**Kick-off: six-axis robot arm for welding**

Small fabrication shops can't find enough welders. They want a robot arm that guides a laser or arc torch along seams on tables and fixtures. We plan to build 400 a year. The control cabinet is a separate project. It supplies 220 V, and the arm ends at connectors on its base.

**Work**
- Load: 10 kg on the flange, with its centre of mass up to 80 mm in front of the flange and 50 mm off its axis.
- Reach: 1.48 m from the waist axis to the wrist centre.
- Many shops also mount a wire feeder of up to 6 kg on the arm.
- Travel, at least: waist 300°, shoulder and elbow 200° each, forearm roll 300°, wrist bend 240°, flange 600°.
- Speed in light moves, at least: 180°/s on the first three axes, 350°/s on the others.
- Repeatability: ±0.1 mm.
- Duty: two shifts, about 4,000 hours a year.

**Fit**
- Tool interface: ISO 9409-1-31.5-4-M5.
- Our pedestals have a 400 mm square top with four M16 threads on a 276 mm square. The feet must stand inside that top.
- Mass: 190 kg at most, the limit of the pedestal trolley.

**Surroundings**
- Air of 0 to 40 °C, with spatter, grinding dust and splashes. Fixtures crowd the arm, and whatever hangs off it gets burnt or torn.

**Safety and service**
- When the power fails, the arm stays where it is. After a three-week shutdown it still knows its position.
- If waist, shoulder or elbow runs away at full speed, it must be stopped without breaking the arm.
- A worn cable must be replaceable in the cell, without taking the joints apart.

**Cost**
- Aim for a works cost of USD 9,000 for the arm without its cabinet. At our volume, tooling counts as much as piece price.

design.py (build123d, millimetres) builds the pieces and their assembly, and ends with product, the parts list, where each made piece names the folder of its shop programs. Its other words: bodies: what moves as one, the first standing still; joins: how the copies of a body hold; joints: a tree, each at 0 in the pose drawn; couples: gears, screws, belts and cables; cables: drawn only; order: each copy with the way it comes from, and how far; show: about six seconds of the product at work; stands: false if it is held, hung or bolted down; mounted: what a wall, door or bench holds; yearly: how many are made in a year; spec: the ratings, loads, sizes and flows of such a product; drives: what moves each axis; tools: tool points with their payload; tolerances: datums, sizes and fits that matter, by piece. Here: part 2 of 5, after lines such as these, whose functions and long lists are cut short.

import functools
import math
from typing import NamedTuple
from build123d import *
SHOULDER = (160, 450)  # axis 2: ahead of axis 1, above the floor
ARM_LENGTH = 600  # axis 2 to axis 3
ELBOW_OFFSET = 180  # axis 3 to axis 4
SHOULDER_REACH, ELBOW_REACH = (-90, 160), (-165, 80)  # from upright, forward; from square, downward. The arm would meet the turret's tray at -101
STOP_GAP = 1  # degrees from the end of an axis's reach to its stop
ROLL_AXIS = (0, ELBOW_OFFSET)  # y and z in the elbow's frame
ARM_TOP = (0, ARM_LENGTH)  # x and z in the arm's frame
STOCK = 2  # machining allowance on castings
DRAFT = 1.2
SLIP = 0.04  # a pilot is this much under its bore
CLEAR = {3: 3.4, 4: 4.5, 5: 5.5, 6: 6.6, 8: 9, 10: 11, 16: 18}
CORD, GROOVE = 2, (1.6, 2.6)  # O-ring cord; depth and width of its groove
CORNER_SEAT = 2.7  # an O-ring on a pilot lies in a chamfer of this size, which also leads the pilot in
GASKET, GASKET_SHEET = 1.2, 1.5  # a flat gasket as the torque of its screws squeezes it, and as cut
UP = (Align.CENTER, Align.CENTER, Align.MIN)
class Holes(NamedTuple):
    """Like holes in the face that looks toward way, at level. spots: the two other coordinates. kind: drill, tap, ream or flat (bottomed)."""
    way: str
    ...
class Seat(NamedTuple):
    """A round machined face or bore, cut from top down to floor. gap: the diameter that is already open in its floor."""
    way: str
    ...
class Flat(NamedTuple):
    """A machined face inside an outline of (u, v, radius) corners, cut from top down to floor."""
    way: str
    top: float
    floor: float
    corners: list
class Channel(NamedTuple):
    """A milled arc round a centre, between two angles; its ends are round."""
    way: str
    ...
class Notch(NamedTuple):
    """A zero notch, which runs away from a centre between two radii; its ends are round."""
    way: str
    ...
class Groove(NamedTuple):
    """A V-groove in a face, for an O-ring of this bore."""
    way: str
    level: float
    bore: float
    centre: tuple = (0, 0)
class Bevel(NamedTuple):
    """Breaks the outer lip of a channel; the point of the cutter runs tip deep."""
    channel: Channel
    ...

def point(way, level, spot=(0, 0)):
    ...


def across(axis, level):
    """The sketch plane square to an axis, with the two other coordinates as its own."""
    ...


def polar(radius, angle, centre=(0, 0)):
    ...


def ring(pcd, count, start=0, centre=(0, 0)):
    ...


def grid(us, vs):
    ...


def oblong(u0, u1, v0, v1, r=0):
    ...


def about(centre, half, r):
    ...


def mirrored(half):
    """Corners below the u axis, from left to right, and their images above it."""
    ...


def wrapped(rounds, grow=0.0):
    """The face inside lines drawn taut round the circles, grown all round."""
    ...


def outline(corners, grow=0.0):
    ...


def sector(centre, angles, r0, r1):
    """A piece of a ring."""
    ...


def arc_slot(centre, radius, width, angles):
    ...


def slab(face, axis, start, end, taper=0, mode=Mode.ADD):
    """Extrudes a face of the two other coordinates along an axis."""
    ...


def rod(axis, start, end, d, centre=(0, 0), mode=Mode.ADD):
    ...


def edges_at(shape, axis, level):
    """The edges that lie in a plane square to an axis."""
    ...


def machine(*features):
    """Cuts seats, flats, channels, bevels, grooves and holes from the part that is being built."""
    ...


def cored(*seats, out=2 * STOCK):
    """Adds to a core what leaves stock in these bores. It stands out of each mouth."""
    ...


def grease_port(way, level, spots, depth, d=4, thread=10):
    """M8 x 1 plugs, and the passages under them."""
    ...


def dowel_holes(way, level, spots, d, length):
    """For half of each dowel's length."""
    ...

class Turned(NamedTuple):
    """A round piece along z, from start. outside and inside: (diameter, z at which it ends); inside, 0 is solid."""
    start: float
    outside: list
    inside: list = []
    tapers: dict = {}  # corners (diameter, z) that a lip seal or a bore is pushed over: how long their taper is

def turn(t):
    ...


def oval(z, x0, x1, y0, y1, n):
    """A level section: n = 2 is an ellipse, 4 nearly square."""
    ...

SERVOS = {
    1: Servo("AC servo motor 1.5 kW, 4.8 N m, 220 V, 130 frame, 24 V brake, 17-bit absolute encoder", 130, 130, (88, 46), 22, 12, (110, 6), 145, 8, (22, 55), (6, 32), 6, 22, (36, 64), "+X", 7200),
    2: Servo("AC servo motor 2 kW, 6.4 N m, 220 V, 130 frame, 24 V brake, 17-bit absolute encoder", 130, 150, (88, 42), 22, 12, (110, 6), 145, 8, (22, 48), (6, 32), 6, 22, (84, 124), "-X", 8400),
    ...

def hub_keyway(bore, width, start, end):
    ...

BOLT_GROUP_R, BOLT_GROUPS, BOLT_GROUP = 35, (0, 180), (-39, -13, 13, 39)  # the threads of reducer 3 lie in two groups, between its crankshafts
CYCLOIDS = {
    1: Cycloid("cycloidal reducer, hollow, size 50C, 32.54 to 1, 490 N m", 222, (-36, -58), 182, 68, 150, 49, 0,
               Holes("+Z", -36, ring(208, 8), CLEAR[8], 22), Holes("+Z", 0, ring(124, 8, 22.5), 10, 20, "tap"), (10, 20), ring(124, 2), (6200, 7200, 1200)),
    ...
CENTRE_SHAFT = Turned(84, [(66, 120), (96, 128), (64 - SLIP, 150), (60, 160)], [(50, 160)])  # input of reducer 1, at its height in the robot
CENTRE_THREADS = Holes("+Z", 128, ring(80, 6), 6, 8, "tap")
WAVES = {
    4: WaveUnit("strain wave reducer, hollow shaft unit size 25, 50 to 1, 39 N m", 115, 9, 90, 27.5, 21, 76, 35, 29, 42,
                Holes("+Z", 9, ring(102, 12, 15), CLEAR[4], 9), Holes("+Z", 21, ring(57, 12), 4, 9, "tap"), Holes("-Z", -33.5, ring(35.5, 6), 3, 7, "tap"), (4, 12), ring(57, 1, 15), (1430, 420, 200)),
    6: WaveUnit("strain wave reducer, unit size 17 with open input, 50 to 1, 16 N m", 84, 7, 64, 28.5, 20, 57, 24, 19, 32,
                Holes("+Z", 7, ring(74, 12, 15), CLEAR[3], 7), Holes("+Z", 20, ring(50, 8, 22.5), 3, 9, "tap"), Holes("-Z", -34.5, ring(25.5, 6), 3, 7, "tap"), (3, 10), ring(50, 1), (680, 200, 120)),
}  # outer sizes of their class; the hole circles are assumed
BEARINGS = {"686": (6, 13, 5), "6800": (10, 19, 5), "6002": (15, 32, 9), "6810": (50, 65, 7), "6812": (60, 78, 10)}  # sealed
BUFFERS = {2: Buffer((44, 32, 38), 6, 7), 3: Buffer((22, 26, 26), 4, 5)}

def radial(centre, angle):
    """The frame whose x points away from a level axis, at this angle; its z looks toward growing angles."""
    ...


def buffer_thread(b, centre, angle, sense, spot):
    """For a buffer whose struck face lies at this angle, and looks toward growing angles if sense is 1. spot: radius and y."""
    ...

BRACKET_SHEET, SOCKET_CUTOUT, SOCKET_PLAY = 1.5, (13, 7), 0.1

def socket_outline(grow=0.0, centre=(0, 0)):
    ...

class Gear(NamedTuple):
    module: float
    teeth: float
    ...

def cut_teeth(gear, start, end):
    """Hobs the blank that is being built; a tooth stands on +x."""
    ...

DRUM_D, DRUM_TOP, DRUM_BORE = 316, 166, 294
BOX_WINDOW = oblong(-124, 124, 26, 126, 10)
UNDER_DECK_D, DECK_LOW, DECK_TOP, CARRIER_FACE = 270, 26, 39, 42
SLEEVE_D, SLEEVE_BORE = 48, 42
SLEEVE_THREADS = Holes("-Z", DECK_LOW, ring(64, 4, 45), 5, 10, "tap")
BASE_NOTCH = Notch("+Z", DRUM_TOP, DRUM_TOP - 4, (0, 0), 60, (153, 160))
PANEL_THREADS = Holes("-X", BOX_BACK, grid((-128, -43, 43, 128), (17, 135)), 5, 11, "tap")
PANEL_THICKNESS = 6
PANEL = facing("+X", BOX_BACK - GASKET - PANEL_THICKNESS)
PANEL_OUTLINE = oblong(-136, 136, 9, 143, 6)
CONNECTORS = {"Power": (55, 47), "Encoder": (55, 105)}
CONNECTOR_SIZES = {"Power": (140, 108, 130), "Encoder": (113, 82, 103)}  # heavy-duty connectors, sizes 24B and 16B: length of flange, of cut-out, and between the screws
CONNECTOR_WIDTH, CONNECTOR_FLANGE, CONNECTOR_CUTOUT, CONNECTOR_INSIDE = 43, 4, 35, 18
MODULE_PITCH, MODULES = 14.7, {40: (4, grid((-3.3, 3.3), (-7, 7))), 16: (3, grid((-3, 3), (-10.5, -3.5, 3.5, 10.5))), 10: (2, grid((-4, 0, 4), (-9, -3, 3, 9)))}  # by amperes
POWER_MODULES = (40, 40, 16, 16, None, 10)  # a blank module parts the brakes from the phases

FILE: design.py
POLES = {"Power": [(MODULES[amperes][0], [(u + (k - 2.5) * MODULE_PITCH, v) for u, v in MODULES[amperes][1]]) for k, amperes in enumerate(POWER_MODULES) if amperes],
         "Encoder": [(2.5, grid(range(-27, 28, 6), (-9, -3, 3, 9)))]}  # diameter, places
HATCH_AT, HATCH_OUTLINE, HATCH_OPENING, HATCH_SCREWS = (-68, 76), oblong(-50, 50, -52, 52, 6), oblong(-37, 37, -41, 41, 6), grid((-43, 43), (-45, 45))
HATCH = PANEL * Pos(*HATCH_AT, -GASKET - PANEL_THICKNESS)  # it carries the cell and its board, which are changed with the robot in place and switched on
CONNECTOR_HOLES = {name: Holes("-Z", -CONNECTOR_FLANGE, grid((-pitch / 2, pitch / 2), (-16, 16)), CLEAR[4], 5) for name, (_, _, pitch) in CONNECTOR_SIZES.items()}
BOARD_AT, BOARD_SIZE, BOARD_THICKNESS, STANDOFF = (0, 17), (56, 44), 1.6, 8
BOARD_HOLES = Holes("+Z", BOARD_THICKNESS, grid((-23, 23), (-17, 17)), 3.2, 2)
CELL_CLIP, CELL_CLIP_D, CELL_D, CELL_LENGTH = (0, -13), 14, 14.5, 50.5
PANEL_HOLES = Holes("-Z", 0, PANEL_THREADS.spots, CLEAR[5], PANEL_THICKNESS)
HATCH_HOLES = Holes("-Z", 0, HATCH_SCREWS, CLEAR[4], PANEL_THICKNESS + 1)
PANEL_HATCH_THREADS = Holes("-Z", 0, [(HATCH_AT[0] + u, HATCH_AT[1] + v) for u, v in HATCH_SCREWS], 4, PANEL_THICKNESS + 1.5, "tap")
HATCH_BOARD_HOLES = Holes("-Z", 0, [(BOARD_AT[0] + u, BOARD_AT[1] + v) for u, v in BOARD_HOLES.spots], CLEAR[3], PANEL_THICKNESS + 1)
PANEL_CONNECTOR_THREADS = Holes("-Z", 0, [(a + u, b + v) for name, (a, b) in CONNECTORS.items() for u, v in CONNECTOR_HOLES[name].spots], 4, PANEL_THICKNESS + 1.5, "tap")
HATCH_CLIP_THREAD = Holes("+Z", PANEL_THICKNESS, [CELL_CLIP], 5, PANEL_THICKNESS + 2, "tap")
PANEL_EARTH_THREAD = Holes("+Z", PANEL_THICKNESS, [(-10, 76)], 5, PANEL_THICKNESS + 2, "tap")
PANEL_CUTOUTS = [oblong(u - length / 2, u + length / 2, v - CONNECTOR_CUTOUT / 2, v + CONNECTOR_CUTOUT / 2, 2) for (u, v), (_, length, _) in zip(CONNECTORS.values(), CONNECTOR_SIZES.values())]
PANEL_CUTOUTS += [[(HATCH_AT[0] + u, HATCH_AT[1] + v, r) for u, v, r in HATCH_OPENING]]
STANDOFF_THREADS = Holes("+Z", STANDOFF, [(0, 0)], 3, STANDOFF, "tap")


def make_connector_panel():
    with BuildPart() as panel:
        slab(outline(PANEL_OUTLINE), "Z", 0, PANEL_THICKNESS)
        for cutout in PANEL_CUTOUTS:
            slab(outline(cutout), "Z", 0, PANEL_THICKNESS, mode=Mode.SUBTRACT)
        machine(PANEL_HOLES, PANEL_HATCH_THREADS, PANEL_CONNECTOR_THREADS, PANEL_EARTH_THREAD)
    return panel.part


def make_battery_hatch():
    with BuildPart() as hatch:
        slab(outline(HATCH_OUTLINE), "Z", 0, PANEL_THICKNESS)
        machine(HATCH_HOLES, HATCH_BOARD_HOLES, HATCH_CLIP_THREAD)
    return hatch.part


def gasket(outside, inside, spots, d, land=0):
    """A flat gasket; land is the diameter that it keeps round each hole."""
    with BuildPart() as sheet:
        with BuildSketch():
            add(outside)
            add(inside, mode=Mode.SUBTRACT)
            with Locations(spots):
                if land:
                    Circle(land / 2)
                Circle(d / 2, mode=Mode.SUBTRACT)
            add(outside, mode=Mode.INTERSECT)
        extrude(amount=GASKET_SHEET)
    return sheet.part


def make_panel_gasket():
    """Keeps splashes out of the box."""
    return gasket(outline(PANEL_OUTLINE), outline(BOX_WINDOW), PANEL_THREADS.spots, CLEAR[5])


def make_hatch_gasket():
    return gasket(outline(HATCH_OUTLINE), outline(HATCH_OPENING), HATCH_SCREWS, CLEAR[4])


def make_connector(name):
    (length, cutout, _), width = CONNECTOR_SIZES[name], CONNECTOR_WIDTH
    half = cutout / 2
    with BuildPart() as connector:
        slab(outline(oblong(-length / 2, length / 2, -width / 2, width / 2, 4)), "Z", -CONNECTOR_FLANGE, 0)
        slab(outline(oblong(-half - 5, half + 5, -width / 2, width / 2, 5)), "Z", -28, -CONNECTOR_FLANGE)
        slab(outline(oblong(-half, half, -17, 17, 3)), "Z", -28, -14, mode=Mode.SUBTRACT)
        slab(outline(oblong(2 - half, half - 2, -16, 16, 3)), "Z", -22, CONNECTOR_INSIDE)  # the insert
        machine(*(Holes("-Z", -22, spots, d, 6) for d, spots in POLES[name]), CONNECTOR_HOLES[name])
        for x in (11 - half, half - 11):  # studs for the hood's levers
            rod("Y", -width / 2 - 2.5, -width / 2, 5, (x, -20))
            rod("Y", width / 2, width / 2 + 2.5, 5, (x, -20))
    return connector.part


def make_battery_board():
    with BuildPart() as board:
        Box(*BOARD_SIZE, BOARD_THICKNESS, align=UP)
        machine(BOARD_HOLES)
    return board.part


@functools.cache
def make_standoff():
    with BuildPart() as standoff:
        with BuildSketch():
            RegularPolygon(2.75, 6, major_radius=False, rotation=30)
            Circle(1.5, mode=Mode.SUBTRACT)
        extrude(amount=STANDOFF)
    return standoff.part


def make_cell():
    with BuildPart() as cell:
        turn(Turned(-CELL_LENGTH / 2, [(CELL_D, CELL_LENGTH / 2)]))
    return cell.part


# ---------------------------------------------------------------- drive of axis 1
WAIST_WHEEL_GEAR, WAIST_PINION_GEAR = Gear(2, 84), Gear(2, 24)
MOTOR_1_ANGLE, MOTOR_1_FACE = 120, 184
MOTOR_1_AT = polar(WAIST_WHEEL_GEAR.pitch_r + WAIST_PINION_GEAR.pitch_r, MOTOR_1_ANGLE)
CASE_1_TURN = MOTOR_1_ANGLE + 22.5  # the pinion lies between two bolts
WAIST_SLEEVE = Turned(DECK_LOW - 4, [(76, DECK_LOW), (SLEEVE_D - SLIP, 190)], [(SLEEVE_BORE, 190)], {(SLEEVE_D - SLIP, 190): 4})
SLEEVE_RING, SLEEVE_RING_AT = 45, 52  # the O-ring between sleeve and carrier: bore, height
SLEEVE_GROOVE = (CYCLOIDS[1].bore - 2 * GROOVE[0], SLEEVE_RING_AT - GROOVE[1] / 2, SLEEVE_RING_AT + GROOVE[1] / 2)  # diameter, start, end
WAIST_SLEEVE_HOLES = Holes("-Z", WAIST_SLEEVE.start, SLEEVE_THREADS.spots, CLEAR[5], 4)
WAIST_WHEEL = Turned(CENTRE_THREADS.level, [(WAIST_WHEEL_GEAR.tip_d, 146)], [(64, 146)])
WAIST_WHEEL_HOLES = Holes("+Z", 146, CENTRE_THREADS.spots, CLEAR[6], 18, sink=(11, 6))
WAIST_PINION = Turned(SERVOS[1].collar, [(36, 36), (WAIST_PINION_GEAR.tip_d, 56)], [(SERVOS[1].shaft[0], 56)])  # in its motor's frame
PINION_CAP = Turned(WAIST_PINION.outside[1][1], [(30, WAIST_PINION.outside[1][1] + 4)], [(CLEAR[6], WAIST_PINION.outside[1][1] + 4)])


def make_pinion_cap():
    with BuildPart() as cap:
        turn(PINION_CAP)
    return cap.part


def make_waist_sleeve():
    with BuildPart() as sleeve:
        turn(WAIST_SLEEVE)
        d, start, end = SLEEVE_GROOVE
        machine(WAIST_SLEEVE_HOLES, Seat("+Z", end, start, SLEEVE_D + 1, spigot=d))
    return sleeve.part


def make_waist_wheel():
    with BuildPart() as wheel:
        turn(WAIST_WHEEL)
        machine(WAIST_WHEEL_HOLES)
        cut_teeth(WAIST_WHEEL_GEAR, WAIST_WHEEL.start, WAIST_WHEEL.outside[0][1])
    return wheel.part


def make_waist_pinion():
    with BuildPart() as pinion:
        turn(WAIST_PINION)
        hub_keyway(SERVOS[1].shaft[0], SERVOS[1].key[0], WAIST_PINION.start, WAIST_PINION.outside[1][1])
        cut_teeth(WAIST_PINION_GEAR, WAIST_PINION.outside[0][1], WAIST_PINION.outside[1][1])
    return pinion.part


# ---------------------------------------------------------------- turret
DISC_D, DISC_LOW, DISC_TOP, TURRET_FLOOR = 328, 168, 205, 186
CASE_1_FACE = CARRIER_FACE - CYCLOIDS[1].flange[1]
SKIRT_D, GEAR_ROOM_D, GEAR_ROOM_TOP, PINION_ROOM_D, PINION_ROOM_LOW = 230, 178, 149, 58, 116
DOME = [  # height, back, front, near side, far side, fullness
    (198, -128, 156, -155, 148, 2.1), (224, -104, 158, -136, 116, 2.3), (250, -80, 160, -122, 90, 2.5), (276, -50, 157, -106, 66, 2.7), (302, -8, 150, -91, 46, 3.0),
    (328, 38, 143, -80, 28, 3.4), (354, 60, 138, -74, 13, 3.8), (380, 66, 136, -72, 8, 4), (406, 86, 138, -72, 8, 4)]
DOME_ROOM = [(TURRET_FLOOR, -112, 146, -143, 132, 2.1), (217, -96, 148, -128, 110, 2.3), (248, -68, 150, -112, 79, 2.5), (279, -31, 146, -93, 51, 2.7), (310, 20, 138, -77, 30, 3.1),
             (341, 61, 131, -67, 10, 3.6), (372, 73, 128, -65, 0, 4), (403, 90, 128, -65, -2, 4)]
SHOULDER_D, SHOULDER_NEAR, SHOULDER_FAR, SHOULDER_BORE = 179, -75, 12, 164
STRUT, STRUT_HALF = [(100, 198, 0), (162, 198, 0), (231, 381, 10), (208, 406, 0), (100, 406, 0)], 40
STRIKER = oblong(150, 184, -18, 18, 4)
STRIKER_LOW, STRIKER_TOP = 154, 245
EARS, EAR_LOW, EAR_TOP, EAR_BLEND = mirrored([(20, -130, 0), (88, -176, 8), (125, -176, 6)]), 204, 221, 3
TRAY = [(-167, 184, 4), (24, 184, 4), (24, 214, 30), (-3, 283, 14), (-18, 290, 14), (-42, 266, 40), (-189, 268, 4)]
TRAY_INSIDE = [(-159, 193, 6), (14, 193, 6), (14, 212, 20), (-26, 310, 0), (-189, 310, 0)]
TRAY_NEAR, TRAY_FAR, TRAY_WALL = -150, 134, 9
TRAY_LIP = [(-187, 260, 0), (-177, 260, 0), (-177, 274, 2), (-190.5, 274, 2)]  # the rear wall stands above the sides
EYE_BOSS, EYE_BOSS_D, EYE_BOSS_TOP = (118, -26), 28, 562
DOG_ANGLES, SHOULDER_STOP_AT = (97, 119), (114, -58)  # the dog on the lower arm; radius and y of the buffers that it meets
SHOULDER_STOP_ANGLES = (DOG_ANGLES[0] - SHOULDER_REACH[1] - STOP_GAP, DOG_ANGLES[1] - SHOULDER_REACH[0] + STOP_GAP)
CARRIER_2_FACE = -59
CASE_2_FACE = CARRIER_2_FACE - CYCLOIDS[2].flange[1]
CABLE_ANGLE_2 = 242  # where the harness enters the shoulder


SKIRT_FACE = Seat("-Z", CASE_1_FACE - 2 * STOCK, CASE_1_FACE, SKIRT_D + 6, gap=GEAR_ROOM_D - 4)
CASE_1_SEAT = Seat("-Z", CASE_1_FACE, CASE_1_FACE + 11, CYCLOIDS[1].body, gap=GEAR_ROOM_D, fit=True)
WAIST_BEARING_SEAT = Seat("-Z", GEAR_ROOM_TOP, CENTRE_SHAFT.outside[-1][1], BEARINGS["6812"][1], gap=58, fit=True)
WAIST_SEAL_SEAT = Seat("-Z", WAIST_BEARING_SEAT.floor + 2, WAIST_BEARING_SEAT.floor + 11, 62, gap=52, fit=True)
WAIST_BEARING_RELIEF = Seat("-Z", WAIST_BEARING_SEAT.floor, WAIST_SEAL_SEAT.top, 71, gap=58)
CASE_1_THREADS = Holes("-Z", CASE_1_FACE, ring(208, 8, CASE_1_TURN), 8, 21, "tap")
MOTOR_1_PAD = Flat("+Z", TURRET_FLOOR, MOTOR_1_FACE, about(MOTOR_1_AT, 67, 12))
MOTOR_1_PILOT = Seat("+Z", MOTOR_1_FACE, MOTOR_1_FACE - 7, SERVOS[1].pilot[0], MOTOR_1_AT, PINION_ROOM_D - 2, True, lead=CORNER_SEAT)
MOTOR_1_THREADS = Holes("+Z", MOTOR_1_FACE, ring(SERVOS[1].pcd, 4, 45, MOTOR_1_AT), 8, 18.5, "tap")
TRAY_CLIP = Holes("+Z", TRAY_INSIDE[0][1], [(-146, 5)], 5, 11, "tap")
TRAY_DRAINS = Holes("+Z", TRAY_INSIDE[0][1], [(-150, -125), (-150, 110)], CLEAR[6], 10)
MOTOR_2_CLIP = Holes("+Z", 236, [(64, 88)], 5, 9, "tap")
TRUNK_CLIP = Holes("+Y", -70, [(70, 268)], 5, 9, "tap")
WAIST_GREASE = grease_port("+Z", TURRET_FLOOR, [(21, 70)], 39)
TURRET_NOTCH = Notch("-Z", DISC_LOW, DISC_LOW + 3, (0, 0), BASE_NOTCH.angle, (BASE_NOTCH.radii[0], DISC_D / 2 + 4))
EYE_THREAD = Holes("+Z", EYE_BOSS_TOP, [EYE_BOSS], 12, 20, "tap")
SHOULDER_GREASE = grease_port("+Z", SHOULDER[1] + SHOULDER_D / 2, [(SHOULDER[0], 3)], 28)
SHOULDER_NOTCH = Notch("-Y", SHOULDER_NEAR, SHOULDER_NEAR + 4, SHOULDER, 165, (80, 94))
SHOULDER_RIM = Seat("-Y", SHOULDER_NEAR - STOCK, SHOULDER_NEAR, SHOULDER_D + 3, SHOULDER, SHOULDER_BORE - 6)
CASE_2_SHOULDER = Seat("-Y", SHOULDER_NEAR, CASE_2_FACE, SHOULDER_BORE, SHOULDER, CYCLOIDS[2].body - 4)  # the harness rolls along its wall
CASE_2_SEAT = Seat("-Y", CASE_2_FACE, 3, CYCLOIDS[2].body, SHOULDER, SERVOS[2].pilot[0] - 4, True)
CASE_2_THREADS = Holes("-Y", CASE_2_FACE, ring(146, 16, 11.25, SHOULDER), 6, 13, "tap")
LINER_AT, LINER_SKIRT, LINER_BEAD = CARRIER_2_FACE - CYCLOIDS[2].flange[0] - CASE_2_THREADS.d, 12, 4  # the heads of the case's screws; lengths of the loop liner's skirt and bead
LINER_GROOVE = Seat("-Y", LINER_AT + LINER_SKIRT - LINER_BEAD, LINER_AT + LINER_SKIRT, SHOULDER_BORE + 1.6, SHOULDER, SHOULDER_BORE)
MOTOR_2_PAD = Flat("+Y", SHOULDER_FAR + STOCK, SHOULDER_FAR, about(SHOULDER, 67.5, 12))
MOTOR_2_PILOT = Seat("+Y", SHOULDER_FAR, 2, SERVOS[2].pilot[0], SHOULDER, SERVOS[2].pilot[0], True, lead=CORNER_SEAT)
MOTOR_2_THREADS = Holes("+Y", SHOULDER_FAR, ring(SERVOS[2].pcd, 4, 45, SHOULDER), 8, 16, "tap")
SHOULDER_BUFFER_THREADS = [buffer_thread(BUFFERS[2], SHOULDER, angle, sense, SHOULDER_STOP_AT) for angle, sense in zip(SHOULDER_STOP_ANGLES, (1, -1))]


def stop_recess(grow=0):
    """The dog's way into the dome, and the place of the rear buffer"""
    (r, y), (along, width, thick), angle = SHOULDER_STOP_AT, BUFFERS[2].size, SHOULDER_STOP_ANGLES[1]
    corners = [(SHOULDER_D / 2 + 0.5, -70, 3), (r + along / 2 + 5, -70, 3), (r + along / 2 + 5, thick, 1), (SHOULDER_D / 2 + 0.5, thick, 1)]
    return Solid.extrude(across("Y", -100) * Pos(*SHOULDER) * Rot(0, 0, angle) * outline(corners, grow), (0, 100 + y + width / 2 + 2 + grow, 0))


def stop_lug(side, sense):
    """Backs a buffer; side: its outline, as y and the distance behind the buffer."""
    (r, _), (along, _, thick) = SHOULDER_STOP_AT, BUFFERS[2].size
    corners = [(y, -sense * (thick + behind), 0) for y, behind in side[::-sense]]
    return Solid.extrude(across("X", 74) * outline(corners), (r + along / 2 - 73, 0, 0)).moved(radial(SHOULDER, SHOULDER_STOP_ANGLES[sense < 0]))


@functools.cache
def turret_skin():
    with BuildPart() as strut:
        slab(outline(STRUT), "Y", -STRUT_HALF, STRUT_HALF)
        fillet(strut.edges().filter_by(lambda e: abs(abs(e.center().Y) - STRUT_HALF) < 0.01 and e.center().X > 170 and 200 < e.center().Z < 405), 7)
    with BuildPart() as tray:
        slab(outline(TRAY), "Y", TRAY_NEAR, TRAY_FAR)
        fillet(edges_at(tray.part, "Y", TRAY_NEAR) + edges_at(tray.part, "Y", TRAY_FAR), 2.5)
        slab(outline(TRAY_INSIDE), "Y", TRAY_NEAR + TRAY_WALL, TRAY_FAR - TRAY_WALL, mode=Mode.SUBTRACT)
        slab(outline(TRAY_LIP), "Y", TRAY_NEAR + 0.5, TRAY_FAR - 0.5)
        slab(outline(oblong(-110, 40, -60, 160, 20)), "Z", DISC_TOP - 2, 300, mode=Mode.SUBTRACT)
    with BuildPart() as ears:
        slab(outline(EARS), "Z", EAR_LOW, EAR_TOP)
        fillet(ears.edges().filter_by(lambda e: abs(e.center().X - EARS[0][0]) > 1 and abs((e @ 0).Z - (e @ 1).Z) < 0.01), 3)
        loft([oval(z, x0 + 0.3, x1 - 0.3, y0 + 0.3, y1 - 0.3, n) for z, x0, x1, y0, y1, n in DOME])  # they blend into the dome, just under its skin
        fillet(ears.new_edges, EAR_BLEND)
        slab(outline(oblong(EARS[0][0] - 10, EARS[2][0] + 10, -200, 200)), "Z", EAR_LOW - 4, EAR_TOP + 10, mode=Mode.INTERSECT)
    with BuildPart() as turret:
        loft([oval(*row) for row in DOME])
        add(strut.part)
        fillet(edges_at(turret.new_edges, "Y", -STRUT_HALF).sort_by(SortBy.LENGTH)[-1], 14)
        rod("Y", SHOULDER_NEAR - STOCK, SHOULDER_FAR, SHOULDER_D, SHOULDER)
        fillet(turret.new_edges, 3)
        rod("Z", DISC_LOW, DISC_TOP, DISC_D + 70)
        fillet(turret.new_edges, 8)
        r = DISC_D / 2
        rim = [(r, DISC_LOW, 0), (r + 40, DISC_LOW, 0), (r + 40, DISC_TOP + 26, 0), (r + 12, DISC_TOP + 26, 0), (r - 3, DISC_TOP + 0.5, 0), (r, DISC_TOP - 2.5, 6)]
        revolve(Plane.XZ * outline(rim), Axis.Z, mode=Mode.SUBTRACT)
        slab(outline(oblong(-r, TRAY[1][0] - 2, -r - 1, TRAY_NEAR + 1)), "Z", TRAY[0][1] + 2, DISC_TOP + 1, mode=Mode.SUBTRACT)
        slab(outline(about(SHOULDER, 68.5, 12)), "Y", SHOULDER_FAR + 1, STRUT_HALF + 1, mode=Mode.SUBTRACT)
        slab(outline(oblong(-r - 12, -118, -44, 90, 10)), "Z", TRAY_INSIDE[0][1], 240, mode=Mode.SUBTRACT)  # the clip's place in the tray
        add([tray.part, ears.part])
        slab(outline(about(SHOULDER, 66, 22)), "Y", SHOULDER_FAR - 4, SHOULDER_FAR + STOCK)
        slab(outline(STRIKER), "Z", DISC_LOW + 4, STRIKER_TOP)
        slab(outline(oblong(DRUM_D / 2 + 3, *STRIKER[1][:2], -STRIKER[1][1], 4)), "Z", STRIKER_LOW, DISC_LOW + 4)
        near = SHOULDER_NEAR + 1
        add([stop_lug([(near, 0), (-30, 0), (-30, 42), (near, 12)], 1), stop_lug([(near, 0), (-34, 0), (-34, 18), (near, 10)], -1)])
        add(stop_recess(), mode=Mode.SUBTRACT)
        slab(sector(SHOULDER, (160, SHOULDER_STOP_ANGLES[1]), SHOULDER_D / 2 + 0.5, SHOULDER_D / 2 + 30), "Y", -100, -STRUT_HALF, mode=Mode.SUBTRACT)
        rod("Z", SHOULDER[1] + 62, EYE_BOSS_TOP, EYE_BOSS_D, EYE_BOSS)
        fillet(edges_at(turret.part, "Z", EYE_BOSS_TOP), 4)
        slab(outline(oblong(MOTOR_1_AT[0] - 78, MOTOR_1_AT[0] + 68, MOTOR_1_AT[1] - 68, MOTOR_1_AT[1] + 68, 18)), "Z", DISC_LOW, TURRET_FLOOR)
        rod("Z", CASE_1_FACE - STOCK, DISC_LOW, SKIRT_D)
        rod("Z", PINION_ROOM_LOW - 8, DISC_LOW, PINION_ROOM_D + 14, MOTOR_1_AT)
    return turret.part

@functools.cache
def turret_room():
    """The hollow of dome and strut, the well of motor 1, the gear room and the ways of the harness"""
    with BuildPart() as room:
        loft([oval(*row) for row in DOME_ROOM])
        slab(outline([(100, 214, 0), (150, 214, 10), (158, 222, 10), (214, 369, 8), (100, 369, 0)]), "Y", 10 - STRUT_HALF, STRUT_HALF - 10)
        rod("Y", SHOULDER_NEAR - 10, SHOULDER_FAR + 1, SHOULDER_D + 1, SHOULDER, mode=Mode.SUBTRACT)
        for back, half, floor in ((72, 72, TURRET_FLOOR), (94, 72, TRAY_INSIDE[0][1]), (94, 85, DISC_TOP)):  # the well widens upward
            slab(outline(oblong(MOTOR_1_AT[0] - back, MOTOR_1_AT[0] + half, MOTOR_1_AT[1] - half, 200, 14)), "Z", floor, 400)
        for spot in WAIST_GREASE[0].spots:
            rod("Z", TURRET_FLOOR, 400, 22, spot)
        slab(outline(oblong(-56, -8, 198, 252, 16)), "X", -135, -30)  # to the tray
        slab(outline(oblong(10, 86, MOTOR_2_CLIP.level, 300, 14)), "Y", 0, 130)  # to motor 2
        x, y = MOTOR_2_CLIP.spots[0]
        slab(outline(oblong(x - 22, x + 8, y - 9, y + 30, 6)), "Z", MOTOR_2_CLIP.level - 16, MOTOR_2_CLIP.level, mode=Mode.SUBTRACT)  # bosses for the clips
        rod("Y", -110, TRUNK_CLIP.level, 14, TRUNK_CLIP.spots[0], mode=Mode.SUBTRACT)
        rod("Y", SHOULDER_NEAR - STOCK - 1, CASE_2_FACE - STOCK, SHOULDER_BORE - 2 * STOCK, SHOULDER)
        slab(Pos(*SHOULDER) * Rot(0, 0, CABLE_ANGLE_2) * outline(oblong(70, 104, -19, 14, 5)), "Y", -60, -41)  # into the shoulder, clear of the dome's front wall
        add(stop_recess(TRAY_WALL) - Solid.make_cylinder(SHOULDER_BORE / 2 + 1, 200, Plane(point("+Y", -150, SHOULDER), z_dir=(0, 1, 0))), mode=Mode.SUBTRACT)
        back = BUFFERS[2].size[2] + 2
        slab(Pos(*SHOULDER) * Rot(0, 0, SHOULDER_STOP_ANGLES[1]) * outline([(84, back, 0), (150, back, 0), (150, back + 18, 0), (97, back + 18, 6)]), "Y", -100, -33, mode=Mode.SUBTRACT)  # backs the rear buffer
        rod("Z", CASE_1_FACE - STOCK - 1, GEAR_ROOM_TOP, GEAR_ROOM_D)
        rod("Z", PINION_ROOM_LOW, MOTOR_1_FACE, PINION_ROOM_D, MOTOR_1_AT)
        rod("Z", GEAR_ROOM_TOP, TURRET_FLOOR + 2, SLEEVE_D + 6)
        cored(WAIST_BEARING_SEAT, WAIST_SEAL_SEAT, MOTOR_1_PILOT, CASE_2_SEAT, MOTOR_2_PILOT)
    return room.part


def make_turret():
    with BuildPart() as turret:
        add(turret_skin())
        add(turret_room(), mode=Mode.SUBTRACT)
        machine(SKIRT_FACE, CASE_1_SEAT, WAIST_BEARING_SEAT, WAIST_BEARING_RELIEF, WAIST_SEAL_SEAT, CASE_1_THREADS)
        machine(MOTOR_1_PAD, MOTOR_1_PILOT, MOTOR_1_THREADS, TRAY_CLIP, MOTOR_2_CLIP, TRUNK_CLIP, TRAY_DRAINS)
        machine(EYE_THREAD, *SHOULDER_GREASE, *WAIST_GREASE, *SHOULDER_BUFFER_THREADS, TURRET_NOTCH, SHOULDER_NOTCH)
        machine(SHOULDER_RIM, CASE_2_SHOULDER, CASE_2_SEAT, CASE_2_THREADS)
        machine(LINER_GROOVE)
        machine(MOTOR_2_PAD, MOTOR_2_PILOT, MOTOR_2_THREADS)
    return turret.part


# The harness slides on a ring of acetal over the heads of the reducer's screws. It has room to grow with heat, and a bead on its thin skirt, ramped both ways,
# snaps into a groove in the shoulder; along -y from those heads
LINER_WEB, LINER_WALL, LINER_PLAY, LINER_BARB = 1.5, 1, 0.2, 0.5
LINER_D, LINER_BEAD_D = SHOULDER_BORE - 2 * LINER_PLAY, SHOULDER_BORE + 2 * LINER_BARB
LOOP_LINER = Turned(-LINER_SKIRT, [(LINER_BEAD_D, LINER_BEAD - LINER_SKIRT), (LINER_D, LINER_WEB)], [(LINER_D - 2 * LINER_WALL, 0), (CYCLOIDS[2].body + 1, LINER_WEB)],
                    {(LINER_BEAD_D, z - LINER_SKIRT): LINER_BEAD / 2 for z in (0, LINER_BEAD)})


def make_loop_liner():
    with BuildPart() as liner:
        turn(LOOP_LINER)
    return liner.part


# ---------------------------------------------------------------- lower arm
ARM_ROUNDS = [(0, 0, 84), (136, 215, -150), (317, 350, -330), (*ARM_TOP, 64), (-467, 620, -400), (343, 340, 450), (-8, 80, 96)]  # x, z, radius
ARM_INNER, ARM_PARTING, ARM_OUTER, ARM_WALL = -90, -98, -148, 7
ARM_FACE = [(-121, -120, 0), (0, -120, 0), (0, 720, 0), (-133, 720, 0), (ARM_OUTER, 560, 700), (ARM_OUTER, 150, 250), (-121, 15, 250)]  # y, z: the outer face rises from the shoulder
HUB_RIM = SHOULDER_NEAR - 1  # the rims run this close, to keep spatter off the harness
HUB_RING_D, HUB_BOSS_D, HUB_WEB = 171, 110, -114
TOP_RING_D, TOP_BOSS_D = 143, 86
# The root is solid from the hub's boss into the box section, and deeper on the inner side; the harness passes it in a covered way
# The waist's peak bends it sideways with 1000 N m: some 40 MPa, and 65 at corners, where A356-T6 yields at 165.
ROOT_TOP, ROOT_WALL = 138, 10
ROOT_SIDE = [(ARM_INNER - 12, -100, 0), (HUB_RIM - 1, -100, 0), (HUB_RIM - 1, 135, 60), (ARM_INNER - 0.5, 228, 0), (ARM_INNER - 12, 228, 0)]  # y, z
ROOT_WAY, ROOT_WAY_WIDTH, ROOT_WAY_LEVELS = [(23, 63), (2, 88), (-14, 124), (-34, 160)], 22, (-108, -88)
ROOT_POCKET = (205, 258)  # angles
SCOOP_LOW, SCOOP_FLOOR = [(0, 2, 69), (-31, 106, 38), (-49, 88, 42)], -117
COVER_2_RING = (150, -121)  # the raised ring round the cover: diameter, face
SCOOP_LAND, SCOOP_RIB = ((78, 137), 100, -120.5), ([(-66, 70, 6), (-79, 118, 6)], -124)  # a land beside the ring: angles, radius, face; a rib that runs on from it: ends, face
SCOOP_HIGH, SCOOP_HIGH_RAMP = [(-62, 466, 12), (-4, 454, 12), (28, 548, 10), (-42, 564, 10)], [(-170, 380, 0), (-115, 580, 0), (-170, 580, 0)]
BLOCK_AT, BLOCK_HALF, BLOCK_WINDOW, BLOCK_SEAT, BLOCK_TOP = (-58, 279), (46, 50), 29, -150, -192
# The window under the block opens the box, which the waist twists to and fro: its corners are wide, and a rib runs along each side of it
WINDOW_ROUND, RIB_TOP, RIB_REACH, RIB_LANE = 22, -123, (30, 100), (-78, -48)  # reach from the window's middle, at full height and in all; x of the harness's lane between the ribs
ARM_PLATES, ARM_PLATE_SIZE, ARM_PLATE_SEAT = [(-54, 342), (-57, 216)], (72, 17, 5), -149
ARM_PLATE_HOLES = Holes("+Z", ARM_PLATE_SIZE[2], [(-27, 0), (27, 0)], CLEAR[4], 5, sink=(8, 2.4))
COVER_2_D, COVER_2_SEAT, COVER_2_THICKNESS, HUB_POCKET_D, HUB_FLOOR = 132, -122, 4, 96, -104
CARRIER_3_FACE = -58
ELBOW_LUGS, ELBOW_STOP_AT = [(-3, 20), (53, 63)], (89, -75)  # the angles that the elbow's stop lugs span; radius and y of the buffers that they meet
ELBOW_STOP_ANGLES = (ELBOW_LUGS[1][1] - ELBOW_REACH[0] + STOP_GAP, 360 + ELBOW_LUGS[0][0] - ELBOW_REACH[1] - STOP_GAP)
# A stop from full speed peaks at 23 kN: some 100 MPa round the wedge's foot and 125 at the elbow's lugs. At the shoulder 60 kN put 130 on the dog.
ELBOW_WEDGE_R, ELBOW_TIE = 112, [(66, 17), (77, 17), (77, 27), (88, 27)]  # the wedge's outer end; its tie to the hub's ring
ARM_BULKHEAD = oblong(-46, 80, 486, 534, 8)  # it carries the wedge from wall to wall, and leaves a lane for the harness
ARM_FLOOR = ARM_INNER - ARM_WALL

HUB_FACE = Seat("+Y", CARRIER_2_FACE + STOCK, CARRIER_2_FACE, HUB_BOSS_D + 6, gap=44)
HUB_PILOT = Seat("+Y", CARRIER_2_FACE, CARRIER_2_FACE - 6, CYCLOIDS[2].spigot, gap=40, fit=True)  # blind, so that the grease stays behind it
HUB_SUMP = -88
HUB_RIM_FACE = Seat("+Y", CARRIER_2_FACE, HUB_RIM, HUB_RING_D + 4, spigot=HUB_BOSS_D)
HUB_GALLERY = Channel("+Y", HUB_RIM, HUB_WEB, (0, 0), 67, 22, (-74, 70))
HUB_BEVEL = Bevel(HUB_GALLERY, 2.5)
HUB_WINDOW = Channel("-Y", COVER_2_SEAT, HUB_WEB + 0.2, (0, 0), 58, 12, (-70, 0))  # under the cover, and short of the root's load path: the loop is seen, greased and formed through it
HUB_DOWELS = dowel_holes("+Y", CARRIER_2_FACE, CYCLOIDS[2].dowel_spots, *CYCLOIDS[2].dowel)
HUB_NOTCH = Notch("+Y", HUB_RIM, HUB_RIM - 4, (0, 0), SHOULDER_NOTCH.angle, SHOULDER_NOTCH.radii)
SHOULDER_OUTLET = grease_port("-X", -HUB_RING_D / 2, [(-83, 0)], 68, 5)
TOP_FACE = Seat("+Y", CARRIER_3_FACE + 2 * STOCK, CARRIER_3_FACE, TOP_BOSS_D + 6, ARM_TOP, 38)
TOP_PILOT = Seat("+Y", CARRIER_3_FACE, CARRIER_3_FACE - 6, CYCLOIDS[3].spigot, ARM_TOP, 40, True)
TOP_RIM_FACE = Seat("+Y", CARRIER_3_FACE, HUB_RIM, TOP_RING_D + 4, ARM_TOP, spigot=TOP_BOSS_D)
TOP_MOUTH = Seat("+Y", HUB_RIM, -96, 131, ARM_TOP, spigot=TOP_BOSS_D)  # the loop climbs outward here, over a bevel
TOP_GALLERY = Seat("+Y", TOP_MOUTH.floor, HUB_WEB, 119, ARM_TOP, spigot=TOP_BOSS_D, fit=True, lead=4.5)
TOP_SLOTS = [Channel("-Y", ARM_OUTER, -122.4, ARM_TOP, BOLT_GROUP_R, 16, (middle + BOLT_GROUP[0], middle + BOLT_GROUP[-1])) for middle in BOLT_GROUPS]  # over the screws of reducer 3
TOP_BOLTS = Holes("-Y", TOP_SLOTS[0].floor, [(x, z + ARM_LENGTH) for x, z in CYCLOIDS[3].carrier_holes.spots], CLEAR[8], CARRIER_3_FACE - TOP_SLOTS[0].floor + 1)
TOP_DOWELS = dowel_holes("+Y", CARRIER_3_FACE, [(x, z + ARM_LENGTH) for x, z in CYCLOIDS[3].dowel_spots], *CYCLOIDS[3].dowel)
TOP_NOTCH = Notch("+Y", HUB_RIM, HUB_RIM - 4, ARM_TOP, 180, (63, 80))
ELBOW_OUTLET = grease_port("+Z", ARM_LENGTH + 65, [(0, -122)], 49, 5, thread=12)
ELBOW_BUFFER_THREADS = [buffer_thread(BUFFERS[3], ARM_TOP, angle, sense, ELBOW_STOP_AT) for angle, sense in zip(ELBOW_STOP_ANGLES, (-1, 1))]
BLOCK_BOLTS = Holes("+Y", ARM_INNER, [(BLOCK_AT[0] + 10, BLOCK_AT[1] + way * 40) for way in (-1, 1)], CLEAR[5], 63)
COVER_2_FACE = Seat("-Y", COVER_2_SEAT - 3 * STOCK, COVER_2_SEAT, COVER_2_D + 2, gap=HUB_POCKET_D - 6)
HUB_POCKET = Seat("-Y", COVER_2_SEAT, HUB_FLOOR, HUB_POCKET_D, fit=True)
HUB_BOLTS = Holes("-Y", HUB_FLOOR, CYCLOIDS[2].carrier_holes.spots, CLEAR[8], CARRIER_2_FACE - HUB_FLOOR + 1)
BLOCK_FACE = Flat("-Y", BLOCK_SEAT - STOCK, BLOCK_SEAT, oblong(-112, -4, 226, 332, 10.5))
PLATE_FACES = Flat("-Y", BLOCK_SEAT - STOCK, ARM_PLATE_SEAT, oblong(-100, -8, 331.5, 352.5, 8.5)), Flat("-Y", BLOCK_SEAT - STOCK, ARM_PLATE_SEAT, oblong(-103, -11, 205.5, 226.5, 8.5))
PLATE_THREADS = Holes("-Y", ARM_PLATE_SEAT, [(x + u, z) for x, z in ARM_PLATES for u, _ in ARM_PLATE_HOLES.spots], 4, 10, "tap")
ARM_CLIP_HOLES = Holes("+Y", ARM_INNER + 8, [(-60, 184), (-45.5, 462)], CLEAR[5], ARM_WALL + 9, sink=(11, 8.5))  # a clip near each loop is screwed from outside
ARM_EARTH = Holes("-Y", ARM_FLOOR, [(BLOCK_AT[0] + 21, BLOCK_AT[1] - 10)], 5, 9, "tap")
# The bracket behind the block, about the middle of the window: its foot lies on z = 0
ARM_BRACKET_HALF, ARM_BRACKET_FOOT, ARM_BRACKET_HEIGHT, ARM_BRACKET_SCREWS = 26, 24, 48, [(17, 9), (17, 19)]
ARM_SOCKETS = grid((-17, -1), (11, 21, 31, 41))
ARM_BRACKET_THREADS = Holes("-Y", ARM_FLOOR, [(BLOCK_AT[0] + u, BLOCK_AT[1] + v) for u, v in ARM_BRACKET_SCREWS], 4, 9, "tap")


def stadium(centre, length, width):
    reach = (length - width) / 2
    return wrapped([(centre[0] - reach, centre[1], width / 2), (centre[0] + reach, centre[1], width / 2)])


def scoop(face, grow=0):
    """A hollow in the outer face, with leaning sides."""
    return Solid.make_loft([(across("Y", y) * face(g + grow)).outer_wire() for y, g in ((-156, 6), (SCOOP_FLOOR - 9 + grow, -2), (SCOOP_FLOOR - 4 + grow, -5), (SCOOP_FLOOR - 1.2 + grow, -9.5), (SCOOP_FLOOR + grow, -16))], ruled=True)


def high_scoop(grow=0):
    with BuildPart() as hollow:
        slab(outline(SCOOP_HIGH, grow + 3), "Y", -166, -104, 6)
        slab(outline(SCOOP_HIGH_RAMP, grow), "X", -100, 100, mode=Mode.INTERSECT)
        fillet(hollow.new_edges, 7 + grow)
    return hollow.part


def window_ribs():
    """They stand inside the outer wall, and run out into it."""
    z, roof, (full, reach) = BLOCK_AT[1], ARM_OUTER + ARM_WALL, RIB_REACH
    with BuildPart() as ribs:
        slab(outline([(ARM_OUTER, z - reach, 0), (roof, z - reach, 0), (RIB_TOP, z - full, 30), (RIB_TOP, z + full, 30), (roof, z + reach, 0), (ARM_OUTER, z + reach, 0)]), "X", -200, 200)
        slab(outline(oblong(*RIB_LANE, roof, ARM_FLOOR, 3)), "Z", z - reach, z + reach, mode=Mode.SUBTRACT)
    return ribs.part


def elbow_stop(side):
    """An outline between the elbow's two buffers; side: its corners, as the distance along a buffer and behind its face"""
    first, last = ([polar(behind, angle + turn, polar(along, angle, ARM_TOP)) for along, behind in side] for angle, turn in zip(ELBOW_STOP_ANGLES, (90, -90)))
    return outline([(*corner, 2) for corner in (*first, *last[::-1])])


@functools.cache
def arm_skin():
    with BuildPart() as inner:
        slab(wrapped(ARM_ROUNDS), "Y", ARM_PARTING, ARM_INNER, DRAFT)
        fillet(edges_at(inner.part, "Y", ARM_INNER), 6)
    with BuildPart() as root:
        slab(wrapped(ARM_ROUNDS, -6.5), "Y", ARM_INNER - 1, HUB_RIM, 20)
        slab(outline(ROOT_SIDE), "X", -200, 200, mode=Mode.INTERSECT)
    with BuildPart() as arm:
        slab(wrapped(ARM_ROUNDS), "Y", ARM_PARTING, ARM_OUTER - 5, DRAFT)
        slab(outline(ARM_FACE), "X", -200, 200, mode=Mode.INTERSECT)
        outer = arm.faces().filter_by(lambda f: f.normal_at().Y < -0.9)
        fillet([e for e in arm.edges() if sum(e in f.edges() for f in outer) == 1], 11)
        add([scoop(functools.partial(wrapped, SCOOP_LOW)), high_scoop()], mode=Mode.SUBTRACT)
        add([inner.part, root.part])
        for d, centre in ((HUB_RING_D, (0, 0)), (TOP_RING_D, ARM_TOP)):
            slab(Pos(*centre) * Face(Wire.make_circle(d / 2)), "Y", ARM_PARTING, HUB_RIM + STOCK, DRAFT)
            slab(Pos(*centre) * Face(Wire.make_circle(d / 2)), "Y", ARM_PARTING, ARM_PARTING - 7, 48)
        for d, centre, end in ((HUB_BOSS_D, (0, 0), CARRIER_2_FACE + STOCK), (TOP_BOSS_D, ARM_TOP, CARRIER_3_FACE + STOCK)):
            rod("Y", HUB_RIM, end, d + 2 * STOCK, centre)
        r, y = SHOULDER_STOP_AT
        first, last = ([polar(radius, angle) for radius in (SHOULDER_D / 2 + 4, r + BUFFERS[2].size[0] / 2 + 2)] for angle in DOG_ANGLES)
        slab(outline([(*corner, 3) for corner in (*first, *last[::-1])]), "Y", HUB_RIM - 3, y + BUFFERS[2].size[1] / 2, DRAFT)  # the dog of the shoulder's stops
        (r, y), (along, width, thick) = ELBOW_STOP_AT, BUFFERS[3].size
        slab(elbow_stop([(r - along / 2 - 0.5, thick), (ELBOW_WEDGE_R, thick)]), "Y", ARM_INNER - 1, y + width / 2, DRAFT)
        slab(elbow_stop(ELBOW_TIE), "Y", ARM_INNER - 1, HUB_RIM - 1, DRAFT)
        slab(Face(Wire.make_circle(COVER_2_RING[0] / 2 + 3)), "Y", SCOOP_FLOOR + 1, COVER_2_RING[1], 40)
        slab(sector((0, 0), SCOOP_LAND[0], COVER_2_D / 2, SCOOP_LAND[1]), "Y", SCOOP_FLOOR + 0.5, SCOOP_LAND[2], 40)
        slab(wrapped(SCOOP_RIB[0]), "Y", SCOOP_FLOOR + 0.8, SCOOP_RIB[1], 25)
        slab(Face(Wire.make_circle(COVER_2_D / 2 - 1)), "Y", SCOOP_FLOOR, COVER_2_SEAT - STOCK)
        x, z = BLOCK_AT
        slab(outline(oblong(x - BLOCK_HALF[0] - 1, x + BLOCK_HALF[0] - 2, z - BLOCK_HALF[1], z + BLOCK_HALF[1], 8)), "Y", ARM_PARTING, BLOCK_FACE.top, DRAFT)
        for centre in ARM_PLATES:
            slab(stadium(centre, ARM_PLATE_SIZE[0] - 2, ARM_PLATE_SIZE[1] - 1), "Y", ARM_OUTER + 3, ARM_PLATE_SEAT - STOCK)
        slab(outline(oblong(-20, -9, 252, 310, 2)), "Y", ARM_PARTING, -128, DRAFT)  # pad for the rating plate
    return arm.part


@functools.cache
def arm_room():
    """The arm is hollow from its root to the elbow; a gallery at each boss takes the harness loop"""
    with BuildPart() as room:
        slab(wrapped(ARM_ROUNDS, -ARM_WALL - 1), "Y", ARM_FLOOR, ARM_OUTER)
        slab(outline(ARM_FACE, -ARM_WALL), "X", -200, 200, mode=Mode.INTERSECT)
        add([scoop(functools.partial(wrapped, SCOOP_LOW), ROOT_WALL), high_scoop(ARM_WALL), window_ribs()], mode=Mode.SUBTRACT)
        slab(outline(oblong(-200, 200, -200, ROOT_TOP)), "Y", -160, 0, mode=Mode.SUBTRACT)
        for start, end in zip(ROOT_WAY, ROOT_WAY[1:]):
            slab(wrapped([(*start, ROOT_WAY_WIDTH / 2), (*end, ROOT_WAY_WIDTH / 2)]), "Y", *ROOT_WAY_LEVELS)
        g = HUB_GALLERY
        for angles in (g.angles, ROOT_POCKET):
            slab(arc_slot(g.centre, g.radius, g.width - 2 * STOCK, angles), "Y", HUB_WEB + STOCK, HUB_RIM + STOCK + 1)
        slab(outline(ARM_BULKHEAD), "Y", -160, 0, mode=Mode.SUBTRACT)
        rod("Y", -160, HUB_WEB + STOCK, TOP_GALLERY.d - 2, ARM_TOP, mode=Mode.SUBTRACT)
        rod("Y", HUB_WEB + STOCK, HUB_RIM + STOCK + 1, TOP_GALLERY.d - 2 * STOCK, ARM_TOP)
        rod("Y", TOP_MOUTH.floor + STOCK, HUB_RIM + STOCK + 1, TOP_MOUTH.d - 2 * STOCK, ARM_TOP)
        rod("Y", -160, 0, TOP_BOSS_D + 2 * STOCK, ARM_TOP, mode=Mode.SUBTRACT)
        for spot in BLOCK_BOLTS.spots:  # columns from wall to wall
            rod("Y", -160, ARM_INNER, 13, spot, mode=Mode.SUBTRACT)
        rod("Y", -128, CARRIER_3_FACE + STOCK + 1, TOP_PILOT.gap, ARM_TOP)
        rod("Y", HUB_SUMP, CARRIER_2_FACE + STOCK + 1, HUB_PILOT.gap)
        slab(outline(about(BLOCK_AT, BLOCK_WINDOW, WINDOW_ROUND)), "Y", RIB_TOP + 1, BLOCK_FACE.top - 1)  # window to the connectors
        cored(HUB_POCKET, HUB_PILOT, out=STOCK + 1)
    return room.part


def make_lower_arm():
    with BuildPart() as arm:
        add(arm_skin())
        add(arm_room(), mode=Mode.SUBTRACT)
        machine(HUB_FACE, HUB_PILOT, HUB_RIM_FACE, TOP_FACE, TOP_PILOT, TOP_RIM_FACE)
        machine(HUB_GALLERY, TOP_MOUTH, TOP_GALLERY, HUB_DOWELS, HUB_NOTCH, TOP_DOWELS, TOP_NOTCH, *ELBOW_BUFFER_THREADS, BLOCK_BOLTS, ARM_CLIP_HOLES, *SHOULDER_OUTLET, *ELBOW_OUTLET)
        machine(HUB_BEVEL)
        machine(COVER_2_FACE, HUB_POCKET, HUB_BOLTS, HUB_WINDOW, *TOP_SLOTS, TOP_BOLTS, BLOCK_FACE, *PLATE_FACES, PLATE_THREADS, ARM_BRACKET_THREADS, ARM_EARTH)
    return arm.part


COVER_2_PRESS, PRY_GAP = 0.1, 1.2  # the cover is tapped in, and levered off by its rim
SHOULDER_COVER = Turned(-8, [(HUB_POCKET_D + COVER_2_PRESS, 0), (COVER_2_D - 12, PRY_GAP), (COVER_2_D, COVER_2_THICKNESS)], [(HUB_POCKET_D - 4, 0), (0, COVER_2_THICKNESS)])


def make_shoulder_cover():
    with BuildPart() as cover:
        turn(SHOULDER_COVER)
    return cover.part


def slot_filler(c, grow, thickness):
    with BuildPart() as filler:
        slab(arc_slot((0, 0), c.radius, c.width + 2 * grow, c.angles), "Z", 0, thickness)
    return filler.part


def make_shoulder_loop_cover():
    """Lies in the hub's window, flush with the gallery's floor; the shoulder cover keeps it in"""
    return slot_filler(HUB_WINDOW, -0.2, 8)


@functools.cache
def make_elbow_screw_cap():
    """Is pushed into its slot, down onto the heads of the screws."""
    return slot_filler(TOP_SLOTS[0], 0.2, 5)


def make_arm_bracket():
    t = BRACKET_SHEET
    with BuildPart() as bracket:
        slab(outline([(0, 0, 2 * t), (ARM_BRACKET_FOOT, 0, 0), (ARM_BRACKET_FOOT, t, 0), (t, t, t), (t, ARM_BRACKET_HEIGHT, 0), (0, ARM_BRACKET_HEIGHT, 0)]), "X", -ARM_BRACKET_HALF, ARM_BRACKET_HALF)
        for spot in ARM_SOCKETS:
            slab(socket_outline(centre=spot), "Y", 0, t, mode=Mode.SUBTRACT)
        machine(Holes("+Z", t, ARM_BRACKET_SCREWS, CLEAR[4], t))
    return bracket.part


@functools.cache
def make_arm_plate():
    with BuildPart() as plate:
        slab(stadium((0, 0), *ARM_PLATE_SIZE[:2]), "Z", 0, ARM_PLATE_SIZE[2])
        machine(ARM_PLATE_HOLES)
    return plate.part


# Cast covers stand on z = 0 with their crown up
COVER_WALL = 4
BLOCK_HEIGHT = BLOCK_SEAT - BLOCK_TOP
BLOCK_THREADS = Holes("-Z", 0, [(x - BLOCK_AT[0], z - BLOCK_AT[1]) for x, z in BLOCK_BOLTS.spots], 5, 12, "tap")


def rim_face(half_x, half_y, centre=(0, 0)):
    return Flat("-Z", -2 * STOCK, 0, oblong(centre[0] - half_x - 4, centre[0] + half_x + 4, centre[1] - half_y - 4, centre[1] + half_y + 4))


def tiers(rows, mode=Mode.ADD):
    """A solid with straight slopes between (z, face) rows."""
    return loft([Pos(0, 0, z) * face for z, face in rows], ruled=True, mode=mode)


BLOCK_RIM = rim_face(*BLOCK_HALF)
BLOCK_COVE = [(15.5, 21, 48.5), (17.5, 22.5, 43), (21.5, 24, 38), (29, 25.5, 34.5), (BLOCK_HEIGHT + 3, 27, 32.5)]  # a hollow in each end: height, half width, distance from the middle


def block_coves(grow):
    """Cuts them from the skin, or leaves their walls standing in the core."""
    for way in (-1, 1):
        tiers([(z - grow * (1 - k / len(BLOCK_COVE)), outline(oblong(-half, half, *sorted((way * y, way * 75)), 10), grow * min(0.4 + 0.2 * k, 1))) for k, (z, half, y) in enumerate(BLOCK_COVE)], Mode.SUBTRACT)


def block_rows(inset, low):
    a, b = BLOCK_HALF
    return [(z, outline(oblong(-a + s, a - s, -b + t, b - t, 9), -inset)) for z, s, t in ((low, 0, 0), (14 - inset / 3, 0.5, 0.5), (BLOCK_HEIGHT - 2 - inset, 14, 17), (BLOCK_HEIGHT - inset, 17, 20))]


@functools.cache
def block_skin():
    with BuildPart() as block:
        tiers(block_rows(0, -STOCK))
        block_coves(0)
    return block.part


@functools.cache
def block_room():
    with BuildPart() as room:
        tiers(block_rows(COVER_WALL + 0.5, -STOCK - 1))
        block_coves(COVER_WALL + 0.5)
        for x, y in BLOCK_THREADS.spots:
            slab(outline(oblong(x - 6, x + 6, *sorted((0.85 * y, 1.4 * y)), 5.5)), "Z", -STOCK - 1, BLOCK_HEIGHT, mode=Mode.SUBTRACT)
    return room.part


def make_arm_block():
    with BuildPart() as block:
        add(block_skin())
        add(block_room(), mode=Mode.SUBTRACT)
        machine(BLOCK_RIM, BLOCK_THREADS)
    return block.part


# ---------------------------------------------------------------- elbow
BARREL_D, BARREL_NEAR, BARREL_FAR, BARREL_BORE = 149, -75, 90, 140
HEAD_BACK, HEAD_HALF, HEAD_TOP, HEAD_WALL = 28, 58, 237, 6
ELBOW_SIDE = [(HEAD_BACK - STOCK, 0, 0), (66, -24, 0), (102, 50, 150), (170, 106, 45), (170, 260, 0), (HEAD_BACK - STOCK, 260, 0)]
HEAD_SECTION = [(-HEAD_HALF - 1, -60, 0), (HEAD_HALF + 1, -60, 0), (HEAD_HALF + 1, HEAD_TOP, 52), (-HEAD_HALF - 1, HEAD_TOP, 52)]
NOSE_D, NOSE_FACE = 124, 186
SIDE_PAD, SIDE_PAD_FACE = oblong(49, 136, 115, 210, 8), -72
FEEDER_RIBS, FEEDER_TOP, FEEDER_HALF = (60, 129), 247, 50  # a wire feeder is bolted to them
ELBOW_LUG_R, ELBOW_BAND_R, ELBOW_LUG_NEAR = 100, 92, -88  # a band joins the stop lugs, so that each backs the other
ELBOW_LUG_RUN_OUT = 12  # degrees over which each lug's foot runs out into the barrel, under its buffer
CASE_3_FACE = CARRIER_3_FACE - CYCLOIDS[3].flange[1]
MOTOR_3_FACE, CABLE_ANGLE_3 = 16, 45
ROLL_WHEEL_GEAR, ROLL_PINION_GEAR = Gear(1.5, 39), Gear(1.5, 26)
MOTOR_4_AT = (0, ELBOW_OFFSET - ROLL_WHEEL_GEAR.pitch_r - ROLL_PINION_GEAR.pitch_r)
MOTOR_4_FACE, BULKHEAD_FRONT, GEAR_ROOM_4_FRONT, UNIT_4_SEAT = 104, 115, 148, 166
ROLL_SLEEVE_D = 25
HEAD_COVER_ROUNDS, HEAD_COVER_DEPTH = [(0, 143, 57), (0, ELBOW_OFFSET, 57)], 50
HEAD_SCREWS = [(-50, 158), (50, 158), (0, 230), (0, 91)]
CAP_SCREW_R, CAP_SCREW_ANGLES = 64.5, (0, 90, 180, 270)
CAP_SCREWS = [polar(CAP_SCREW_R, angle) for angle in CAP_SCREW_ANGLES]
CAP_LUG, HEAD_SHELF = 9, 8  # the lugs for the cap's screws and the shelf for the bracket are this thin, so that they freeze with the walls that feed them
ELBOW_CLIP_SPOT, ELBOW_CLIP_FACE = (-29, 176), 48
# The bracket for the connectors of the wrist's cables, about axis 4
HEAD_BRACKET_AT, HEAD_BRACKET_OUTLINE, HEAD_BRACKET_SCREWS, HEAD_SOCKETS = 58, oblong(-18, 35, -12, 12, 3), grid([30], (-6, 6)), grid((-8, 8), (-5, 5))

BARREL_RIM = Seat("-Y", BARREL_NEAR - STOCK, BARREL_NEAR, BARREL_D + 4, gap=BARREL_BORE - 6)
CASE_3_SHOULDER = Seat("-Y", BARREL_NEAR, CASE_3_FACE, BARREL_BORE, gap=CYCLOIDS[3].body - 4)  # the harness rolls along its wall
BARREL_NOTCH = Notch("-Y", BARREL_NEAR, BARREL_NEAR + 4, (0, 0), TOP_NOTCH.angle, (68, TOP_NOTCH.radii[1]))
# The loop is seen, greased and formed through a window in the barrel's lip
BARREL_WINDOW = Channel("-Y", BARREL_NEAR, -34, (0, 0), (BARREL_D + BARREL_BORE) / 4, 20, (200, 238))
LOOP_COVER_TAB, LOOP_COVER_WALL, LOOP_COVER_PLAY = ((198, 240), -59, 0), 3, 0.3  # angles, from y, to y
LOOP_COVER_THREADS = [Holes("+X", BARREL_D / 2, [(-8, 0)], 4, 7, "tap", frame=radial((0, 0), angle)) for angle in (205, 233)]

LOOP_COVER_HOLES = [h._replace(level=h.level + LOOP_COVER_WALL, d=CLEAR[4], depth=LOOP_COVER_WALL + 1, kind="drill", sink=(8.5, 0.3)) for h in LOOP_COVER_THREADS]
CASE_3_SEAT = Seat("-Y", CASE_3_FACE, 5, CYCLOIDS[3].body, gap=SERVOS[3].pilot[0] - 4, fit=True)
CASE_3_BOLTS = Holes("-Y", CASE_3_FACE, CYCLOIDS[3].case_holes.spots, CLEAR[6], MOTOR_3_FACE + STOCK + 1 - CASE_3_FACE)
CASE_3_SINKS = Holes("+Y", MOTOR_3_FACE + STOCK, CYCLOIDS[3].case_holes.spots, 12, 10, "flat")
CAP_FACE = Seat("+Y", BARREL_FAR + STOCK, BARREL_FAR, BARREL_D + 4, gap=110)
MOTOR_3_PAD = Seat("+Y", MOTOR_3_FACE + STOCK, MOTOR_3_FACE, 109, gap=SERVOS[3].pilot[0] - 4)
MOTOR_3_PILOT = Seat("+Y", MOTOR_3_FACE, 4, SERVOS[3].pilot[0], gap=SERVOS[3].pilot[0], fit=True)
MOTOR_3_GROOVE = Groove("+Y", MOTOR_3_FACE, SERVOS[3].pilot[0] + 3)
MOTOR_3_THREADS = Holes("+Y", MOTOR_3_FACE, ring(SERVOS[3].pcd, 4), 6, 13, "tap")
CAP_THREADS = Holes("+Y", BARREL_FAR, CAP_SCREWS, 4, 11, "tap")
NOSE_RIM = Seat("+X", NOSE_FACE + 2 * STOCK, NOSE_FACE, NOSE_D + 4, ROLL_AXIS, 110)
UNIT_4_ROOM = Seat("+X", NOSE_FACE, UNIT_4_SEAT, WAVES[4].od + 1, ROLL_AXIS, WAVES[4].body - 4)
UNIT_4_PILOT = Seat("+X", UNIT_4_SEAT, 136, WAVES[4].body, ROLL_AXIS, WAVES[4].body, True, lead=CORNER_SEAT)
NOSE_RIM_NOTCH = Notch("+X", NOSE_FACE, NOSE_FACE - 4, ROLL_AXIS, 60, (55, 68))
UNIT_4_THREADS = Holes("+X", UNIT_4_SEAT, ring(102, 12, 15, ROLL_AXIS), 4, 11, "tap")
HEAD_FACE = Flat("-X", HEAD_BACK - STOCK - 1, HEAD_BACK, oblong(-70, 70, 80, 244, 10.5))
MOTOR_4_PAD = Flat("-X", MOTOR_4_FACE - STOCK, MOTOR_4_FACE, about(MOTOR_4_AT, 32, 9))
ROLL_SEAL_PAD = Seat("-X", MOTOR_4_FACE - STOCK, MOTOR_4_FACE, 42, ROLL_AXIS, ROLL_SLEEVE_D + 2)
MOTOR_4_PILOT = Seat("-X", MOTOR_4_FACE, BULKHEAD_FRONT + 1, SERVOS[4].pilot[0], MOTOR_4_AT, SERVOS[4].pilot[0], True)
MOTOR_4_GROOVE = Groove("-X", MOTOR_4_FACE, SERVOS[4].pilot[0] + 3, MOTOR_4_AT)
ROLL_SEAL_SEAT = Seat("-X", MOTOR_4_FACE, MOTOR_4_FACE + 7, 35, ROLL_AXIS, ROLL_SLEEVE_D + 2, True)
MOTOR_4_THREADS = Holes("-X", MOTOR_4_FACE, ring(SERVOS[4].pcd, 4, 45, MOTOR_4_AT), 5, 13, "tap")
HEAD_THREADS = Holes("-X", HEAD_BACK, HEAD_SCREWS, 4, 11, "tap")
ELBOW_CLIP = Holes("-X", ELBOW_CLIP_FACE, [ELBOW_CLIP_SPOT], 5, 11, "tap")
